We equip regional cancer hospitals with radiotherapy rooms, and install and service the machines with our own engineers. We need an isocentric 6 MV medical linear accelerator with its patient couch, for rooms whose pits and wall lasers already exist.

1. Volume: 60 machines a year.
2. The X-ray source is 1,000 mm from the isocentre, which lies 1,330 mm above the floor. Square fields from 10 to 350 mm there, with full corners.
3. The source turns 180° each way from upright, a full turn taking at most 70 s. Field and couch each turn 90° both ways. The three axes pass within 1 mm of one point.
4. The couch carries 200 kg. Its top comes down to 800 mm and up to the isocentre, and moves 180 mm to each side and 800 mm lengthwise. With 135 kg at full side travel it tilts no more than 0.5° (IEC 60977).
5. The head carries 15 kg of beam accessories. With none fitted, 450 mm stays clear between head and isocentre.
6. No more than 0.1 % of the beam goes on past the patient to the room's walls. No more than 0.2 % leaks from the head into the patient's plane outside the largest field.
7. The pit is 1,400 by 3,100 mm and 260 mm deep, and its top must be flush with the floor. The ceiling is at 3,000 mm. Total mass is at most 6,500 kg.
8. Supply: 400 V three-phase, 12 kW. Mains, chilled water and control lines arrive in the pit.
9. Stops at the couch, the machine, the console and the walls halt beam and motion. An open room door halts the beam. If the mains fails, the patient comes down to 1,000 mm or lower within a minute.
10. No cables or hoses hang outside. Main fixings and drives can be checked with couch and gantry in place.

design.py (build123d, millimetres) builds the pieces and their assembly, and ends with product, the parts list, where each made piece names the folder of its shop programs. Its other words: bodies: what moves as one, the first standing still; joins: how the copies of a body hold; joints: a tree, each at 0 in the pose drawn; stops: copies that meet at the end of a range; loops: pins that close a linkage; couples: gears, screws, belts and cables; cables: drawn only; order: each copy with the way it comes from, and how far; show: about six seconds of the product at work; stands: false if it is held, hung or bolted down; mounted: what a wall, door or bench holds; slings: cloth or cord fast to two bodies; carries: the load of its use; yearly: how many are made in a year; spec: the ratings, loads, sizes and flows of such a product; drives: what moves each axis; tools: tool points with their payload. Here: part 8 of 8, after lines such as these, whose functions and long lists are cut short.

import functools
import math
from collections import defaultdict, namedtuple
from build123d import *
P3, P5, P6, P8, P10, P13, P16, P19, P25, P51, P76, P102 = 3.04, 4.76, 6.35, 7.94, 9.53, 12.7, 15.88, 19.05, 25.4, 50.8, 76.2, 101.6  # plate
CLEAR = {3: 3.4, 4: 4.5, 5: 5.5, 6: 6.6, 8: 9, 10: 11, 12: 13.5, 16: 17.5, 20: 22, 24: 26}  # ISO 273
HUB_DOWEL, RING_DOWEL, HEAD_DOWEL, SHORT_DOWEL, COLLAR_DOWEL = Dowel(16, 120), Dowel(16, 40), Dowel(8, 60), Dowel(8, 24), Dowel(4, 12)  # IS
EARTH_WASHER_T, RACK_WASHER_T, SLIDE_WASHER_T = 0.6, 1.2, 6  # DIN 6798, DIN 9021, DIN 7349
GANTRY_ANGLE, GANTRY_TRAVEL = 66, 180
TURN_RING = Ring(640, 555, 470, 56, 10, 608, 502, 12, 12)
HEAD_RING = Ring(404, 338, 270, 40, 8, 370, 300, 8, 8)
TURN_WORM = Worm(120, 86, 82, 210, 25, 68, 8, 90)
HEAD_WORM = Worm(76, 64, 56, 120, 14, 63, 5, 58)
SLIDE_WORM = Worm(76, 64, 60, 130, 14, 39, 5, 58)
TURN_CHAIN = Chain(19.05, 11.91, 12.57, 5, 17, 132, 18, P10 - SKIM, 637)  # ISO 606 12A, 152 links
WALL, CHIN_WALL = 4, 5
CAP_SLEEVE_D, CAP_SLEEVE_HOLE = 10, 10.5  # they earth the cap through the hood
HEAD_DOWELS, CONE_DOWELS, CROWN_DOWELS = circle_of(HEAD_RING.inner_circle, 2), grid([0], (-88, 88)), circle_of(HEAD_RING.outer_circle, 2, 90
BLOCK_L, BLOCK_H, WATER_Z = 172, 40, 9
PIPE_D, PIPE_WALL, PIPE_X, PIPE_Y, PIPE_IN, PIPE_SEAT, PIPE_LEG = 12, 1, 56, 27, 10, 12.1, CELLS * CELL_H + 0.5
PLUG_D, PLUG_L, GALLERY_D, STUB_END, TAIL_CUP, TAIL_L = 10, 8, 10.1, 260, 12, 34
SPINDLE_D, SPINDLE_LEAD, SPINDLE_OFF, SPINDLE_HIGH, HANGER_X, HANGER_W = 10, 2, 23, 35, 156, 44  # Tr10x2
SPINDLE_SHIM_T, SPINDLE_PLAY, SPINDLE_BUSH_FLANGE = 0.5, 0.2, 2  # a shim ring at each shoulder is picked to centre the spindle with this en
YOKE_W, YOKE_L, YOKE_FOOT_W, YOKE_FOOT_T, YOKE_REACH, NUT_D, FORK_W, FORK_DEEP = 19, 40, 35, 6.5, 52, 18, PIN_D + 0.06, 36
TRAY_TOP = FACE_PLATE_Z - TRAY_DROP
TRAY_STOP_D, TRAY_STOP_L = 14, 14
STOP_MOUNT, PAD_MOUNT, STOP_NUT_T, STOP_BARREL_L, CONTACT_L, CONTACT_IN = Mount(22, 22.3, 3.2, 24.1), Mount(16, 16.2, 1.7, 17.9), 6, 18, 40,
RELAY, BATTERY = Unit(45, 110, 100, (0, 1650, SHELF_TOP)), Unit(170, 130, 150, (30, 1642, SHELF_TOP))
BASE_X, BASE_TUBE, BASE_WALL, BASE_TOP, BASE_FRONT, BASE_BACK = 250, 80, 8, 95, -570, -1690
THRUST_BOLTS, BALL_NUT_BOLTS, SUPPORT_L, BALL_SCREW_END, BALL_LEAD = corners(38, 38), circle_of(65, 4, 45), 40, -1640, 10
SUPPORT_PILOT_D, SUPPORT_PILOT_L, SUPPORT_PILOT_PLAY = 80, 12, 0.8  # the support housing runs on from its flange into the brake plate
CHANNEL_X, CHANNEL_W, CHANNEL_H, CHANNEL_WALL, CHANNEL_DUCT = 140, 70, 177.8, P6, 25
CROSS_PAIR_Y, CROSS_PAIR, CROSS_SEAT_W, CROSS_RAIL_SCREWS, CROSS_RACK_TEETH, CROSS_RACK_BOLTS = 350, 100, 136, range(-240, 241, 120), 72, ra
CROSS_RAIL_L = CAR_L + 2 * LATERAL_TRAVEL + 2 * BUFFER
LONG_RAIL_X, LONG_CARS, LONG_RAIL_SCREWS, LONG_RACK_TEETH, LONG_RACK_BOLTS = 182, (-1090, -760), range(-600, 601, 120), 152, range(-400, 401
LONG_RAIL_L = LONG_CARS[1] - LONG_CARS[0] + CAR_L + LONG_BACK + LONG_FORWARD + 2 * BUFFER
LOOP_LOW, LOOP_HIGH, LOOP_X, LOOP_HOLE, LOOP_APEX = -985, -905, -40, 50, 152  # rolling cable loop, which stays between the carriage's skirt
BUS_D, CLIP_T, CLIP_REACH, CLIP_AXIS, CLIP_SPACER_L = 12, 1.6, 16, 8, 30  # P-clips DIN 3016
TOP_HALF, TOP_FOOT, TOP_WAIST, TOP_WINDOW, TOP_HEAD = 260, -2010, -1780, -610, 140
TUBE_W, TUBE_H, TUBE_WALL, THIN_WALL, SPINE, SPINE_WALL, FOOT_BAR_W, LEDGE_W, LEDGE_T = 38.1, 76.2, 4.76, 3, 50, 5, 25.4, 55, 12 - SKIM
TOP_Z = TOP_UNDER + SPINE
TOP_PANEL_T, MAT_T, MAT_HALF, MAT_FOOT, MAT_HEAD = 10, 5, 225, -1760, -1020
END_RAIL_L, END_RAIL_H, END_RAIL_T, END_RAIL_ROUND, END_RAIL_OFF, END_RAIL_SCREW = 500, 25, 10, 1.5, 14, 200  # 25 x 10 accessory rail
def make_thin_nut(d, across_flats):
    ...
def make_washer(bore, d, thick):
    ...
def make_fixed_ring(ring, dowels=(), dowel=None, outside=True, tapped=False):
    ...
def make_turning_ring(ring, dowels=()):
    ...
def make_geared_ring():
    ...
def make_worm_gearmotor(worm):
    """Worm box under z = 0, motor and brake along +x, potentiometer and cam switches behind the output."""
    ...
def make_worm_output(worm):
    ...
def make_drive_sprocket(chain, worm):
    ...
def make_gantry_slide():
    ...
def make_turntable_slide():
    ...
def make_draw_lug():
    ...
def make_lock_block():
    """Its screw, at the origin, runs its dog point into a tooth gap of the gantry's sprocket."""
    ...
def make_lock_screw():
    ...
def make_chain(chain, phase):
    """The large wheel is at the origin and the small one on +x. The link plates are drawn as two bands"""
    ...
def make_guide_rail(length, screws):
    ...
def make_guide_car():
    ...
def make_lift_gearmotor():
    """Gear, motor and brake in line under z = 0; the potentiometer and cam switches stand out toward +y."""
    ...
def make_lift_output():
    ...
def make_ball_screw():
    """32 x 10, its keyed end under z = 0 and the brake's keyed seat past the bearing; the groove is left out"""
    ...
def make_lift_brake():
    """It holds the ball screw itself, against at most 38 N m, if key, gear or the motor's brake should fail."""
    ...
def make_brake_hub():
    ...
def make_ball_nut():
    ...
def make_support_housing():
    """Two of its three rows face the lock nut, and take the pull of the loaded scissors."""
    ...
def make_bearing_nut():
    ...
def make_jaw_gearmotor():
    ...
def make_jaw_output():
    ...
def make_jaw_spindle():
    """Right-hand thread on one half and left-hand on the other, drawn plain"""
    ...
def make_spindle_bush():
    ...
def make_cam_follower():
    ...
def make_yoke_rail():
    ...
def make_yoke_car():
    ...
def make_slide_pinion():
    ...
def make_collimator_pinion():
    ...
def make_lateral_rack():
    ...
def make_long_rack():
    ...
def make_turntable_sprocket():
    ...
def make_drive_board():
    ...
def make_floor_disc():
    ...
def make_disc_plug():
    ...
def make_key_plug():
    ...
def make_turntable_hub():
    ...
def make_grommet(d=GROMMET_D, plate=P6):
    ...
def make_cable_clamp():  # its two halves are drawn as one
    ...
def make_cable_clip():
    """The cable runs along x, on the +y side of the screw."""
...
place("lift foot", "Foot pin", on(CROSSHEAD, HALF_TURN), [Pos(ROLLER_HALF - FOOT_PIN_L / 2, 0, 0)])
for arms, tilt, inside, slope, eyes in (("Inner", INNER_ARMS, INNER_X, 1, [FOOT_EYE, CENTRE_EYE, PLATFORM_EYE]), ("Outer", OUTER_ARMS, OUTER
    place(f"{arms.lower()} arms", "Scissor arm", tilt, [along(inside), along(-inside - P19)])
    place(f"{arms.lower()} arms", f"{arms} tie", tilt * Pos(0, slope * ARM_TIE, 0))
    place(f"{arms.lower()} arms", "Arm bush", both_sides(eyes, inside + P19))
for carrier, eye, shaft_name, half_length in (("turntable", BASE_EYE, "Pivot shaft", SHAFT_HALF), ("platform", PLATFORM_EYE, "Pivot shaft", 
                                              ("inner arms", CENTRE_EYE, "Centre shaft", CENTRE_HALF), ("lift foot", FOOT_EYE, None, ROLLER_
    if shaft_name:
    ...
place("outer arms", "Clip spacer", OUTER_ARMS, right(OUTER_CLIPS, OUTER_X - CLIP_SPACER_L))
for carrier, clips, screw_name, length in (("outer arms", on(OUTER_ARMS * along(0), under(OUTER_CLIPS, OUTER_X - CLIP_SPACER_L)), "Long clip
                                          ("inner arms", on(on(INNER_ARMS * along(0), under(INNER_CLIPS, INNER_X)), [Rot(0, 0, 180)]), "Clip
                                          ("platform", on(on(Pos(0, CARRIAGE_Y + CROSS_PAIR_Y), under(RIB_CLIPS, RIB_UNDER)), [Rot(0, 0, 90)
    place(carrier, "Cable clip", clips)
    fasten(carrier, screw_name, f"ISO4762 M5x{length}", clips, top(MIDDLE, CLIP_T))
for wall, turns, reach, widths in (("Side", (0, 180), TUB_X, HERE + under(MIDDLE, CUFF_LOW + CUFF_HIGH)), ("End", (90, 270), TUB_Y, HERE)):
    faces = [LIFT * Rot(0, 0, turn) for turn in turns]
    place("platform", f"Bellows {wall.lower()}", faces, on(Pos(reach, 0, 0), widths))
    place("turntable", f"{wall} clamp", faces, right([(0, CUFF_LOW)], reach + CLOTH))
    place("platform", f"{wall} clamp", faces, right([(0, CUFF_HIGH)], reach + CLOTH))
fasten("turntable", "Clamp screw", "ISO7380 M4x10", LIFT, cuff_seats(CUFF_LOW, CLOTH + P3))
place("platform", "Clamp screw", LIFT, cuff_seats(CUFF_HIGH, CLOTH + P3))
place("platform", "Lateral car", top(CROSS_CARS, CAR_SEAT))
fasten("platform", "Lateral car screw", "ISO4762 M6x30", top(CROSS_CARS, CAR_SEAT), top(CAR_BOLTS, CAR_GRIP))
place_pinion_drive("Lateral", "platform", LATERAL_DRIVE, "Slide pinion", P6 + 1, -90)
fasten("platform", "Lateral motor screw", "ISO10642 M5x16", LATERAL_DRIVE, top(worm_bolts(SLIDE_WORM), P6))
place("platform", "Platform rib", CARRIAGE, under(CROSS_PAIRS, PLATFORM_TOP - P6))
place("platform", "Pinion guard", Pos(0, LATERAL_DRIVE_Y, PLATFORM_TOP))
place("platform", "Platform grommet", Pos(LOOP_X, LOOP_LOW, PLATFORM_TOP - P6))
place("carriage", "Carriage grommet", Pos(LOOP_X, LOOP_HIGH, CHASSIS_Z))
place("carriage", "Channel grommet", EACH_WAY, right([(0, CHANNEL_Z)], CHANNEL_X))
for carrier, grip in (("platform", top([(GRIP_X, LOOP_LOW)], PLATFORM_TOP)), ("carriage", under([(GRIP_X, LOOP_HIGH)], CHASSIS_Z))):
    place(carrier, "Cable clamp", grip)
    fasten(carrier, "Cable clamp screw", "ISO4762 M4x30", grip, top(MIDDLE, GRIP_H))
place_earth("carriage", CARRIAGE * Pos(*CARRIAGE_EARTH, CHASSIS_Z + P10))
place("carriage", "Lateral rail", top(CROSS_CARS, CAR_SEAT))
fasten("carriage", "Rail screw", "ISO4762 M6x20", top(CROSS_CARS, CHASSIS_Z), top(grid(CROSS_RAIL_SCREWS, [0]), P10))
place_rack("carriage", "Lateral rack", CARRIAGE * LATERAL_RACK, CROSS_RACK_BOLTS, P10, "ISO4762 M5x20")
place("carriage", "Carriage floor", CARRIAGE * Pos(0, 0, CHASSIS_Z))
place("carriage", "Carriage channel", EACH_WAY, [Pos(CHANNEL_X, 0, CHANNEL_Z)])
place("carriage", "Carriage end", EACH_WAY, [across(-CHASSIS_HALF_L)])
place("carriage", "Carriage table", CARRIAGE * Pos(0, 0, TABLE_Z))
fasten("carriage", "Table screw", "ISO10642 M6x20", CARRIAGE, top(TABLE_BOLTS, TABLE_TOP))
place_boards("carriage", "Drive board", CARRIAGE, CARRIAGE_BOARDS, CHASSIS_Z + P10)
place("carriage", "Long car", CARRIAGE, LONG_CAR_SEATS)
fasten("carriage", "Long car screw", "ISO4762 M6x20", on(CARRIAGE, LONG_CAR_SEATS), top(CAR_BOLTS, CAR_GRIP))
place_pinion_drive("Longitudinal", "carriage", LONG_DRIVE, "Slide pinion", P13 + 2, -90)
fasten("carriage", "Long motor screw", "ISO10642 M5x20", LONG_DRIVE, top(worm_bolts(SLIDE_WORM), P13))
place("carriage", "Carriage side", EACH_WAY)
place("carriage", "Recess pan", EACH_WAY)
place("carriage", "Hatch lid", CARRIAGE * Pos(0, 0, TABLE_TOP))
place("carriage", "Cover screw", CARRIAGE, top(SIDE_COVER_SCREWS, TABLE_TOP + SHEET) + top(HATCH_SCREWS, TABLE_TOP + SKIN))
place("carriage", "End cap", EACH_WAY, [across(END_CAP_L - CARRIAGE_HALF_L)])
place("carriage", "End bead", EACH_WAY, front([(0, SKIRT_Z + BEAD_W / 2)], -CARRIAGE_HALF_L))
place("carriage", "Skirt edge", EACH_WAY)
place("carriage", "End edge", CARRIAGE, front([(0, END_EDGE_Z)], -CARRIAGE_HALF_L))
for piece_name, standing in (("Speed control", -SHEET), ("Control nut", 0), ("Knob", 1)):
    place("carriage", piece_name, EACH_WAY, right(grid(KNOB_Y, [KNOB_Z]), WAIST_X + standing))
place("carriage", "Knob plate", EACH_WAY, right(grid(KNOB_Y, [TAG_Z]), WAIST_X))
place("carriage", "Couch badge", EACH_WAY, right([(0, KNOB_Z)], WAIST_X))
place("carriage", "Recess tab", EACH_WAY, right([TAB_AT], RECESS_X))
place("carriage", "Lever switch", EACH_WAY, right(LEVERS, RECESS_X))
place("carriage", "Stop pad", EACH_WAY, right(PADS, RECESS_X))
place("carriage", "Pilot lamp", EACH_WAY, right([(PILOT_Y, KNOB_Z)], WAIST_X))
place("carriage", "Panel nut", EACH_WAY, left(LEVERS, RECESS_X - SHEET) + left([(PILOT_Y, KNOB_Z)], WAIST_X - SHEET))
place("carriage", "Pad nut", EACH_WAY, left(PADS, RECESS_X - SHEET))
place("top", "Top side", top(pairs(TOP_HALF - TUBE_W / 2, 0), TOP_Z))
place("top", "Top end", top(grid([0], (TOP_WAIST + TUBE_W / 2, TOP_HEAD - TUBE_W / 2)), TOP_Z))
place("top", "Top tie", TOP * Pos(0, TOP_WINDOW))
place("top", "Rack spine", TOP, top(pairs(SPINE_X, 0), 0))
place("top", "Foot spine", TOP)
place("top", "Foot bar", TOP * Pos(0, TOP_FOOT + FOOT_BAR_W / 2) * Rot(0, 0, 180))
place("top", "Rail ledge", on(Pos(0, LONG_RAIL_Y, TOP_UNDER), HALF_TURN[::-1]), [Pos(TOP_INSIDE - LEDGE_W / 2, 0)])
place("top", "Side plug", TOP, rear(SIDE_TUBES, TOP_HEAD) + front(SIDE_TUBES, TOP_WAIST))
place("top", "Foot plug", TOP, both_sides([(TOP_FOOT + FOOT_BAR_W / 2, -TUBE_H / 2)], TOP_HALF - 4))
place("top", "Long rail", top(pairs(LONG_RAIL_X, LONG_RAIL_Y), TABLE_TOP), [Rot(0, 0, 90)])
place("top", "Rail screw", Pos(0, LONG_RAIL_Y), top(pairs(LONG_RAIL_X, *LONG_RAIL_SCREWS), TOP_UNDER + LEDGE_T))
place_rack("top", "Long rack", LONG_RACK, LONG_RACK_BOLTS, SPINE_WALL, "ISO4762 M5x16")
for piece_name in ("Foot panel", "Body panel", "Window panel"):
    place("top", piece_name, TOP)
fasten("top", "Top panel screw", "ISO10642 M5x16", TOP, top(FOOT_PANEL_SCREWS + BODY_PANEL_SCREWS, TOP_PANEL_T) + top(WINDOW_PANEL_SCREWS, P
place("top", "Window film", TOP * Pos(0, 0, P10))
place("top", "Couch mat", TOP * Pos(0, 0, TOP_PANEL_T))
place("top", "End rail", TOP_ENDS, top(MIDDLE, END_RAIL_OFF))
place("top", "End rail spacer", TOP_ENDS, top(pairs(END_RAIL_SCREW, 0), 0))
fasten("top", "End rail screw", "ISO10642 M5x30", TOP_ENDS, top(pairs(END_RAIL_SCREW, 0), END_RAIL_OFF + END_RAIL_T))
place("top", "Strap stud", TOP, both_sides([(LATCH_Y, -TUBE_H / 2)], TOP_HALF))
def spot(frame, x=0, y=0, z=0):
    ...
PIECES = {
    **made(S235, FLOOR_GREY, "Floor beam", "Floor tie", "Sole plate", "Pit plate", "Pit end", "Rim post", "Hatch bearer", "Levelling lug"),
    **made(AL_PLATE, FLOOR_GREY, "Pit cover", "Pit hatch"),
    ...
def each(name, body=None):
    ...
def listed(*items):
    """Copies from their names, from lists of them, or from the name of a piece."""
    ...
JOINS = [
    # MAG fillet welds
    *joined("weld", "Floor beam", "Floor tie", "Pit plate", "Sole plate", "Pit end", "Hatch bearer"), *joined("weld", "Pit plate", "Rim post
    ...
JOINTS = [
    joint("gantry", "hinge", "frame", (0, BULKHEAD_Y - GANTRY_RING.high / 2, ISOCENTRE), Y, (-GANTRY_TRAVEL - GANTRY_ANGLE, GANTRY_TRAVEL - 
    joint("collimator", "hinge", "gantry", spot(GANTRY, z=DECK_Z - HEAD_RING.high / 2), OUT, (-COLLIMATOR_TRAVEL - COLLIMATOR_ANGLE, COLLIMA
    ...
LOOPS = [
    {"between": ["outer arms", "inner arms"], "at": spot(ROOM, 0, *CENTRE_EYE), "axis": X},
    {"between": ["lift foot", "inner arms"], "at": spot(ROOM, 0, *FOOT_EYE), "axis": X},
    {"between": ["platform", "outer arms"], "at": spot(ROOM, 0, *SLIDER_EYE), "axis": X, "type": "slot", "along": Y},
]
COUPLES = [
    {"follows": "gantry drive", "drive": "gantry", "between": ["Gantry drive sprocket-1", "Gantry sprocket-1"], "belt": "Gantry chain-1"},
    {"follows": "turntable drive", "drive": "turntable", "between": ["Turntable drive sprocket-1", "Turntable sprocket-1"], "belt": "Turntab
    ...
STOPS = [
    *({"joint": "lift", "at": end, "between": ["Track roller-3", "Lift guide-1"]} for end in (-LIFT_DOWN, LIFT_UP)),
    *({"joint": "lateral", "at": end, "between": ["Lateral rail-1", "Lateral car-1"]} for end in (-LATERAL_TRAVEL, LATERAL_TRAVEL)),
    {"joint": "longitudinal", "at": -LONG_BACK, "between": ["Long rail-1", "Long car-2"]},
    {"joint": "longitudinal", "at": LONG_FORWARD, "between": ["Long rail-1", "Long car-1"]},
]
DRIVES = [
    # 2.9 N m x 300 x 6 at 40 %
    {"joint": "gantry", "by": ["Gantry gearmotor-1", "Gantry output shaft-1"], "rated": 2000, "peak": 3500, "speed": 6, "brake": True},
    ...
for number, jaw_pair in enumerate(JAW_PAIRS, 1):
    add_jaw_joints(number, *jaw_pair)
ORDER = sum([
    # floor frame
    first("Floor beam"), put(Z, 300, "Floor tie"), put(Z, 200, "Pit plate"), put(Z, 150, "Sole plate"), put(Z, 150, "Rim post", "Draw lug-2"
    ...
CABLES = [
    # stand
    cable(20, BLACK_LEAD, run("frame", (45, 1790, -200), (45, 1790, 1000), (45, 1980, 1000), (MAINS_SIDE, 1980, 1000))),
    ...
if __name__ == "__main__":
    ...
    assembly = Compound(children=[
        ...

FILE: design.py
        *placed("Cone dowel"),  # Cone dowel
        *placed("Flattening filter", make_flattening_filter()),  # Flattening filter
        *placed("Monitor chamber", make_monitor_chamber()),  # Monitor chamber
        *placed("Target block", make_target_block()),  # Target block
        *placed("Target button", make_target_button()),  # Target button
        *placed("Gallery plug", make_gallery_plug()),  # Gallery plug
        *placed("Water stub", make_water_stub()),  # Water stub
        *placed("Hose tail", make_hose_tail()),  # Hose tail
        *placed("Feed cell", make_feed_cell()),  # Feed cell
        *placed("Tube cell", make_tube_cell()),  # Tube cell
        *placed("Stack rod", make_stack_rod()),  # Stack rod
        *placed("Anode plate", make_anode_plate()),  # Anode plate
        *placed("Gun ring", make_gun_ring()),  # Gun ring
        *placed("Electron gun", make_electron_gun()),  # Electron gun
        *placed("Gun can", make_gun_can()),  # Gun can
        *placed("Gun potting", make_gun_potting()),  # Gun potting
        *placed("Can screw"),  # Can screw
        *placed("Feed guide", make_feed_guide()),  # Feed guide
        *placed("Ion pump", make_ion_pump()),  # Ion pump
        *placed("Exhaust tube", make_exhaust_tube()),  # Exhaust tube
        *placed("RF window", make_rf_window()),  # RF window
        *placed("Feed collar", make_feed_collar()),  # Feed collar
        *placed("Collar dowel"),  # Collar dowel
        *placed("Cooling pipe", make_cooling_pipe()),  # Cooling pipe
        *placed("Flexible guide", make_flexible_guide()),  # Flexible guide
        *placed("Flange gasket", make_flange_gasket()),  # Flange gasket
        *placed("Circulator", make_circulator()),  # Circulator
        *placed("Water load", make_water_load()),  # Water load
        *placed("Magnetron", make_magnetron()),  # Magnetron
        *placed("Microwave bench", make_microwave_bench()),  # Microwave bench
        *placed("Gas bottle", make_gas_bottle()),  # Gas bottle
        *placed("Tilt sensor", make_tilt_sensor()),  # Tilt sensor
        *placed("Drive board", make_drive_board()),  # Drive board
        *placed("Hood", make_hood()),  # Hood
        *placed("Chin", make_chin()),  # Chin
        *placed("Seam strip", make_seam_strip()),  # Seam strip
        *placed("Gun cap", make_gun_cap()),  # Gun cap
        *placed("Cap sleeve", make_washer(5.3, CAP_SLEEVE_D, WALL)),  # Cap sleeve
        *placed("Panel carrier", make_panel_carrier()),  # Panel carrier
        *placed("Front panel", make_front_panel()),  # Front panel
        *placed("Panel gasket", make_panel_gasket()),  # Panel gasket
        *placed("Name strip", make_name_strip()),  # Name strip
        *placed("Strip end", make_strip_end()),  # Strip end
        *placed("Face cover", make_face_cover()),  # Face cover
        *placed("Flank cover", make_flank_cover()),  # Flank cover
        *placed("Keel cover", make_keel_cover()),  # Keel cover
        *placed("Dial", make_dial()),  # Dial
        *placed("Dial bezel", make_dial_bezel()),  # Dial bezel
        *placed("Pilot lamp", make_pilot_lamp()),  # Pilot lamp
        *placed("Readout", make_readout()),  # Readout
        *placed("Collimator fixed ring", make_fixed_ring(HEAD_RING, HEAD_DOWELS, HEAD_DOWEL, outside=False)),  # Collimator fixed ring
        *placed("Collimator gearmotor", make_worm_gearmotor(HEAD_WORM)),  # Collimator gearmotor
        *placed("Collimator output shaft", make_worm_output(HEAD_WORM)),  # Collimator output shaft
        *placed("Collimator pinion", make_collimator_pinion()),  # Collimator pinion
        *placed("Collimator geared ring", make_geared_ring()),  # Collimator geared ring
        *placed("Crown plate", make_crown_plate()),  # Crown plate
        *placed("Crown dowel"),  # Crown dowel
        *placed("Face plate", make_face_plate()),  # Face plate
        *placed("Pillar", make_pillar()),  # Pillar
        *placed("Mirror holder", make_mirror_holder()),  # Mirror holder
        *placed("Mirror film", make_mirror_film()),  # Mirror film
        *placed("Field lamp", make_field_lamp()),  # Field lamp
        *placed("Lamp mount", make_lamp_mount()),  # Lamp mount
        *placed("Lamp mount screw"),  # Lamp mount screw
        *placed("Fold mirror", make_fold_mirror()),  # Fold mirror
        *placed("Crosshair film", make_crosshair_film()),  # Crosshair film
        *placed("Rangefinder", make_rangefinder()),  # Rangefinder
        *placed("Collimator drum", make_collimator_drum()),  # Collimator drum
        *placed("Tray rail", make_tray_rail()),  # Tray rail
        *placed("Accessory tray", make_accessory_tray()),  # Accessory tray
        *placed("Tray bar", make_tray_bar()),  # Tray bar
        *placed("Tray stud", make_tray_stud()),  # Tray stud
        *placed("Tray bail", make_tray_bail()),  # Tray bail
        *placed("Index plunger", make_index_plunger()),  # Index plunger
        *placed("Tray stop", make_washer(CLEAR[5], TRAY_STOP_D, TRAY_STOP_L)),  # Tray stop
        *placed("Tray stop screw"),  # Tray stop screw
        *placed("Latch switch", make_latch_switch()),  # Latch switch
        *placed("Latch switch screw"),  # Latch switch screw
        *placed("Tray sensor", make_tray_sensor()),  # Tray sensor
        *placed("Upper track", make_upper_track()),  # Upper track
        *placed("Spindle hanger", make_spindle_hanger()),  # Spindle hanger
        *placed("Spindle bush", make_spindle_bush()),  # Spindle bush
        *placed("Jaw gearmotor", make_jaw_gearmotor()),  # Jaw gearmotor
        *placed("Jaw output sleeve", make_jaw_output()),  # Jaw output sleeve
        *placed("Jaw spindle", make_jaw_spindle()),  # Jaw spindle
        *placed("Spindle shim", make_washer(8, 14, SPINDLE_SHIM_T)),  # Spindle shim
        *placed("Upper jaw", make_upper_jaw()),  # Upper jaw
        *placed("Cam follower", make_cam_follower()),  # Cam follower
        *placed("Drive pin"),  # Drive pin
        *placed("Jaw yoke", make_jaw_yoke()),  # Jaw yoke
        *placed("Yoke rail", make_yoke_rail()),  # Yoke rail
        *placed("Yoke car", make_yoke_car()),  # Yoke car
        *placed("Yoke screw"),  # Yoke screw
        *placed("Upper rail screw"),  # Upper rail screw
        *placed("Lower rail screw"),  # Lower rail screw
        *placed("Slip shim", make_slip_shim()),  # Slip shim
        *placed("Jaw slip", make_jaw_slip()),  # Jaw slip
        *placed("Spindle nut", make_washer(SPINDLE_D + 0.06, NUT_D, YOKE_W)),  # Spindle nut
        *placed("Lower track", make_lower_track()),  # Lower track
        *placed("Lower jaw", make_lower_jaw()),  # Lower jaw
        *placed("Turntable fixed ring", make_fixed_ring(TURN_RING)),  # Turntable fixed ring
        *placed("Turntable gearmotor", make_worm_gearmotor(TURN_WORM)),  # Turntable gearmotor
        *placed("Turntable output shaft", make_worm_output(TURN_WORM)),  # Turntable output shaft
        *placed("Turntable drive sprocket", make_drive_sprocket(TURN_CHAIN, TURN_WORM)),  # Turntable drive sprocket
        *placed("Turntable chain", make_chain(TURN_CHAIN, 0)),  # Turntable chain
        *placed("Turntable turning ring", make_turning_ring(TURN_RING)),  # Turntable turning ring
        *placed("Turntable sprocket", make_turntable_sprocket()),  # Turntable sprocket
        *placed("Turntable hub", make_turntable_hub()),  # Turntable hub
        *placed("Floor disc", make_floor_disc()),  # Floor disc
        *placed("Disc plug", make_disc_plug()),  # Disc plug
        *placed("Key plug", make_key_plug()),  # Key plug
        *placed("Tongue pad", make_tongue_pad()),  # Tongue pad
        *placed("Base tongue", make_base_tongue()),  # Base tongue
        *placed("Duct lid", make_duct_lid()),  # Duct lid
        *placed("Base beam", make_base_beam()),  # Base beam
        *placed("Base tie", make_base_tie()),  # Base tie
        *placed("Base plug", make_tube_plug(BASE_TUBE, BASE_TUBE, BASE_WALL)),  # Base plug
        *placed("Lift tub", make_lift_tub()),  # Lift tub
        *placed("Lift platform", make_lift_platform()),  # Lift platform
        *placed("Lift guide", make_lift_guide()),  # Lift guide
        *placed("Thrust plate", make_thrust_plate()),  # Thrust plate
        *placed("Thrust gusset", make_thrust_gusset()),  # Thrust gusset
        *placed("Lift gearmotor", make_lift_gearmotor()),  # Lift gearmotor
        *placed("Support housing", make_support_housing()),  # Support housing
        *placed("Brake plate", make_brake_plate()),  # Brake plate
        *placed("Lift brake", make_lift_brake()),  # Lift brake
        *placed("Brake hub", make_brake_hub()),  # Brake hub
        *placed("Brake screw"),  # Brake screw
        *placed("Lift output sleeve", make_lift_output()),  # Lift output sleeve
        *placed("Ball screw", make_ball_screw()),  # Ball screw
        *placed("Support sleeve", make_washer(25, 42, SUPPORT_L + SUPPORT_PILOT_L)),  # Support sleeve
        *placed("Bearing nut", make_bearing_nut()),  # Bearing nut
        *placed("Crosshead", make_crosshead()),  # Crosshead
        *placed("Ball nut", make_ball_nut()),  # Ball nut
        *placed("Foot pin", make_foot_pin()),  # Foot pin
        *placed("Scissor arm", make_scissor_arm()),  # Scissor arm
        *placed("Inner tie", make_inner_tie()),  # Inner tie
        *placed("Arm bush", make_arm_bush()),  # Arm bush
        *placed("Outer tie", make_outer_tie()),  # Outer tie
        *placed("Pivot shaft", make_pivot_shaft()),  # Pivot shaft
        *placed("Shaft washer", make_washer(8.4, 24, 2)),  # Shaft washer
        *placed("Shaft cap", make_shaft_cap()),  # Shaft cap
        *placed("Arm spacer", make_arm_spacer()),  # Arm spacer
        *placed("Roller shaft", make_roller_shaft()),  # Roller shaft
        *placed("Track roller", make_track_roller()),  # Track roller
        *placed("Centre shaft", make_centre_shaft()),  # Centre shaft
        *placed("Bellows side", make_bellows_side()),  # Bellows side
        *placed("Side clamp", make_side_clamp()),  # Side clamp
        *placed("Bellows end", make_bellows_end()),  # Bellows end
        *placed("End clamp", make_end_clamp()),  # End clamp
        *placed("Lateral car", make_guide_car()),  # Lateral car
        *placed("Lateral gearmotor", make_worm_gearmotor(SLIDE_WORM)),  # Lateral gearmotor
        *placed("Lateral output shaft", make_worm_output(SLIDE_WORM)),  # Lateral output shaft
        *placed("Slide pinion", make_slide_pinion()),  # Slide pinion
        *placed("Platform rib", make_platform_rib()),  # Platform rib
        *placed("Pinion guard", make_pinion_guard()),  # Pinion guard
        *placed("Platform grommet", make_grommet(LOOP_HOLE)),  # Platform grommet
        *placed("Carriage grommet", make_grommet(LOOP_HOLE, P10)),  # Carriage grommet
        *placed("Channel grommet", make_grommet(CHANNEL_DUCT)),  # Channel grommet
        *placed("Cable clamp", make_cable_clamp()),  # Cable clamp
        *placed("Cable clip", make_cable_clip()),  # Cable clip
        *placed("Clip spacer", make_washer(CLEAR[5], 10, CLIP_SPACER_L)),  # Clip spacer
        *placed("Clip screw"),  # Clip screw
        *placed("Long clip screw"),  # Long clip screw
        *placed("Lateral rail", make_guide_rail(CROSS_RAIL_L, CROSS_RAIL_SCREWS)),  # Lateral rail
        *placed("Lateral rack", make_lateral_rack()),  # Lateral rack
        *placed("Rack washer", make_washer(5.3, 15, RACK_WASHER_T)),  # Rack washer
        *placed("Carriage floor", make_carriage_floor()),  # Carriage floor
        *placed("Carriage channel", make_carriage_channel()),  # Carriage channel
        *placed("Carriage end", make_carriage_end()),  # Carriage end
        *placed("Carriage table", make_carriage_table()),  # Carriage table
        *placed("Long car", make_guide_car()),  # Long car
        *placed("Longitudinal gearmotor", make_worm_gearmotor(SLIDE_WORM)),  # Longitudinal gearmotor
        *placed("Longitudinal output shaft", make_worm_output(SLIDE_WORM)),  # Longitudinal output shaft
        *placed("Carriage side", make_carriage_side()),  # Carriage side
        *placed("Recess pan", make_recess_pan()),  # Recess pan
        *placed("End cap", make_end_cap()),  # End cap
        *placed("End bead", make_end_bead()),  # End bead
        *placed("Skirt edge", make_skirt_edge()),  # Skirt edge
        *placed("End edge", make_end_edge()),  # End edge
        *placed("Hatch lid", make_hatch_lid()),  # Hatch lid
        *placed("Speed control", make_speed_control()),  # Speed control
        *placed("Control nut", make_thin_nut(10, 16)),  # Control nut
        *placed("Knob", make_knob()),  # Knob
        *placed("Knob plate", make_knob_plate()),  # Knob plate
        *placed("Couch badge", make_couch_badge()),  # Couch badge
        *placed("Recess tab", make_recess_tab()),  # Recess tab
        *placed("Lever switch", make_lever_switch()),  # Lever switch
        *placed("Stop pad", make_stop_pad()),  # Stop pad
        *placed("Pad nut", make_thin_nut(PAD_MOUNT.barrel, 24)),  # Pad nut
        *placed("Top side", make_top_side()),  # Top side
        *placed("Top end", make_top_end()),  # Top end
        *placed("Top tie", make_top_tie()),  # Top tie
        *placed("Rack spine", make_rack_spine()),  # Rack spine
        *placed("Foot spine", make_foot_spine()),  # Foot spine
        *placed("Foot bar", make_foot_bar()),  # Foot bar
        *placed("Rail ledge", make_rail_ledge()),  # Rail ledge
        *placed("Side plug", make_tube_plug(TUBE_W, TUBE_H, TUBE_WALL)),  # Side plug
        *placed("Foot plug", make_tube_plug(FOOT_BAR_W, TUBE_H, TUBE_WALL)),  # Foot plug
        *placed("Long rail", make_guide_rail(LONG_RAIL_L, LONG_RAIL_SCREWS)),  # Long rail
        *placed("Long rack", make_long_rack()),  # Long rack
        *placed("Foot panel", make_foot_panel()),  # Foot panel
        *placed("Body panel", make_body_panel()),  # Body panel
        *placed("Window panel", make_window_panel()),  # Window panel
        *placed("Window film", make_window_film()),  # Window film
        *placed("Couch mat", make_couch_mat()),  # Couch mat
        *placed("End rail", make_end_rail()),  # End rail
        *placed("End rail spacer", make_washer(5.5, 14, END_RAIL_OFF)),  # End rail spacer
        *placed("Strap stud", make_strap_stud()),  # Strap stud
        *placed("Pit cover screw"),  # Pit cover screw
        *placed("Rim screw"),  # Rim screw
        *placed("Stand bolt"),  # Stand bolt
        *placed("Stand jack"),  # Stand jack
        *placed("Gantry ring bolt"),  # Gantry ring bolt
        *placed("Ring dowel"),  # Ring dowel
        *placed("Lock block", make_lock_block()),  # Lock block
        *placed("Lock bolt"),  # Lock bolt
        *placed("Lock screw", make_lock_screw()),  # Lock screw
        *placed("Lock screw nut", make_thin_nut(20, 30)),  # Lock screw nut
        *placed("Gantry slide", make_gantry_slide()),  # Gantry slide
        *placed("Slide washer", make_washer(13, 30, SLIDE_WASHER_T)),  # Slide washer
        *placed("Slide bolt"),  # Slide bolt
        *placed("Draw lug", make_draw_lug()),  # Draw lug
        *placed("Draw bolt"),  # Draw bolt
        *placed("Gantry motor bolt"),  # Gantry motor bolt
        *placed("Sprocket set screw"),  # Sprocket set screw
        *placed("Unit bolt"),  # Unit bolt
        *placed("Amplifier screw"),  # Amplifier screw
        *placed("Safety relay", make_control_box(RELAY)),  # Safety relay
        *placed("Lowering battery", make_control_box(BATTERY)),  # Lowering battery
        *placed("Control box screw"),  # Control box screw
        *placed("Cover switch", make_cover_switch()),  # Cover switch
        *placed("Board screw"),  # Board screw
        *placed("Earth screw"),  # Earth screw
        *placed("Cover screw"),  # Cover screw
        *placed("Gantry hub bolt"),  # Gantry hub bolt
        *placed("Stopper bolt"),  # Stopper bolt
        *placed("Trim bolt"),  # Trim bolt
        *placed("Cassette screw"),  # Cassette screw
        *placed("Cassette rail screw"),  # Cassette rail screw
        *placed("Shield bolt"),  # Shield bolt
        *placed("Tie rod"),  # Tie rod
        *placed("Cone bolt"),  # Cone bolt
        *placed("Chamber screw"),  # Chamber screw
        *placed("Tube bolt"),  # Tube bolt
        *placed("Flange screw"),  # Flange screw
        *placed("Microwave bolt"),  # Microwave bolt
        *placed("Carrier screw"),  # Carrier screw
        *placed("Shell screw"),  # Shell screw
        *placed("Dial screw"),  # Dial screw
        *placed("Readout screw"),  # Readout screw
        *placed("Collimator ring bolt"),  # Collimator ring bolt
        *placed("Pinion set screw"),  # Pinion set screw
        *placed("Collimator motor bolt"),  # Collimator motor bolt
        *placed("Crown bolt"),  # Crown bolt
        *placed("Pillar screw"),  # Pillar screw
        *placed("Optics screw"),  # Optics screw
        *placed("Rangefinder screw"),  # Rangefinder screw
        *placed("Drum screw"),  # Drum screw
        *placed("Tray rail screw"),  # Tray rail screw
        *placed("Tray screw"),  # Tray screw
        *placed("Upper frame screw"),  # Upper frame screw
        *placed("Jaw motor screw"),  # Jaw motor screw
        *placed("Lower frame screw"),  # Lower frame screw
        *placed("Turntable ring bolt"),  # Turntable ring bolt
        *placed("Turntable slide", make_turntable_slide()),  # Turntable slide
        *placed("Turntable motor bolt"),  # Turntable motor bolt
        *placed("Turntable hub bolt"),  # Turntable hub bolt
        *placed("Disc screw"),  # Disc screw
        *placed("Tongue bolt"),  # Tongue bolt
        *placed("Thrust bolt"),  # Thrust bolt
        *placed("Ball nut screw"),  # Ball nut screw
        *placed("Shaft screw"),  # Shaft screw
        *placed("Clamp screw"),  # Clamp screw
        *placed("Lateral car screw"),  # Lateral car screw
        *placed("Lateral motor screw"),  # Lateral motor screw
        *placed("Cable clamp screw"),  # Cable clamp screw
        *placed("Rail screw"),  # Rail screw
        *placed("Lateral rack screw"),  # Lateral rack screw
        *placed("Long rack screw"),  # Long rack screw
        *placed("Table screw"),  # Table screw
        *placed("Long car screw"),  # Long car screw
        *placed("Long motor screw"),  # Long motor screw
        *placed("Top panel screw"),  # Top panel screw
        *placed("End rail screw"),  # End rail screw
    ])

product = {
    "name": "Isocentric 6 MV radiotherapy accelerator with couch",
    "yearly": 60,
    "pieces": PIECES,
    "bodies": {body: [copy for name in COPIES for copy in each(name, body)] for body in ["frame", *(j["moves"] for j in JOINTS)]},
    "joins": JOINS,
    "joints": JOINTS,
    "loops": LOOPS,
    "couples": COUPLES,
    "stops": STOPS,
    "drives": DRIVES,
    # each bellows panel is clamped to platform and tub, and folds between them; the corner tapes are left out
    "slings": [[panel, "platform", "turntable"] for panel in listed("Bellows side", "Bellows end")],
    "tools": [{"on": "Face plate-1", "at": spot(ROOM * COLLIMATOR, z=TRAY_TOP), "payload_kg": 15},
              {"on": "Body panel-1", "at": spot(ROOM, 0, (TOP_FOOT + TOP_HEAD) / 2, TOP_Z + TOP_PANEL_T), "payload_kg": 200}],
    "carries": [{"on": listed("Top side", "Rack spine"), "newtons": 1962}],
    "cables": CABLES,
    "order": ORDER,
    "show": [
        {"move": {"gantry": -GANTRY_ANGLE, "lift": -80, "longitudinal": -200}, "seconds": 1.5},
        {"move": {"lift": 130, "longitudinal": 400, "lateral": 60}, "seconds": 1.5},
        {"move": {"collimator": -80, "upper jaws": 30, "lower jaws": 40, "turntable": 25}, "seconds": 1},
        {"move": {"turntable": 0, "lateral": 0}, "seconds": 0.8},
        {"move": {"gantry": -180}, "seconds": 1.2},
        {"move": {"gantry": 50, "collimator": 0}, "seconds": 2.2},
    ],
    "stands": False,
    "mounted": ["Floor beam-1", "Floor beam-2"],
    "spec": {"grams": 5_000_000, "volts": 400, "watts": 12000,
             "flows": [{"of": "water", "bar": 4, "bore": 8, **{mouth: spot(ROOM * BLOCK, side * PIPE_X, STUB_END + TAIL_L - 5, WATER_Z) for mouth, side in (("in", -1), ("out", 1))}}]},
}
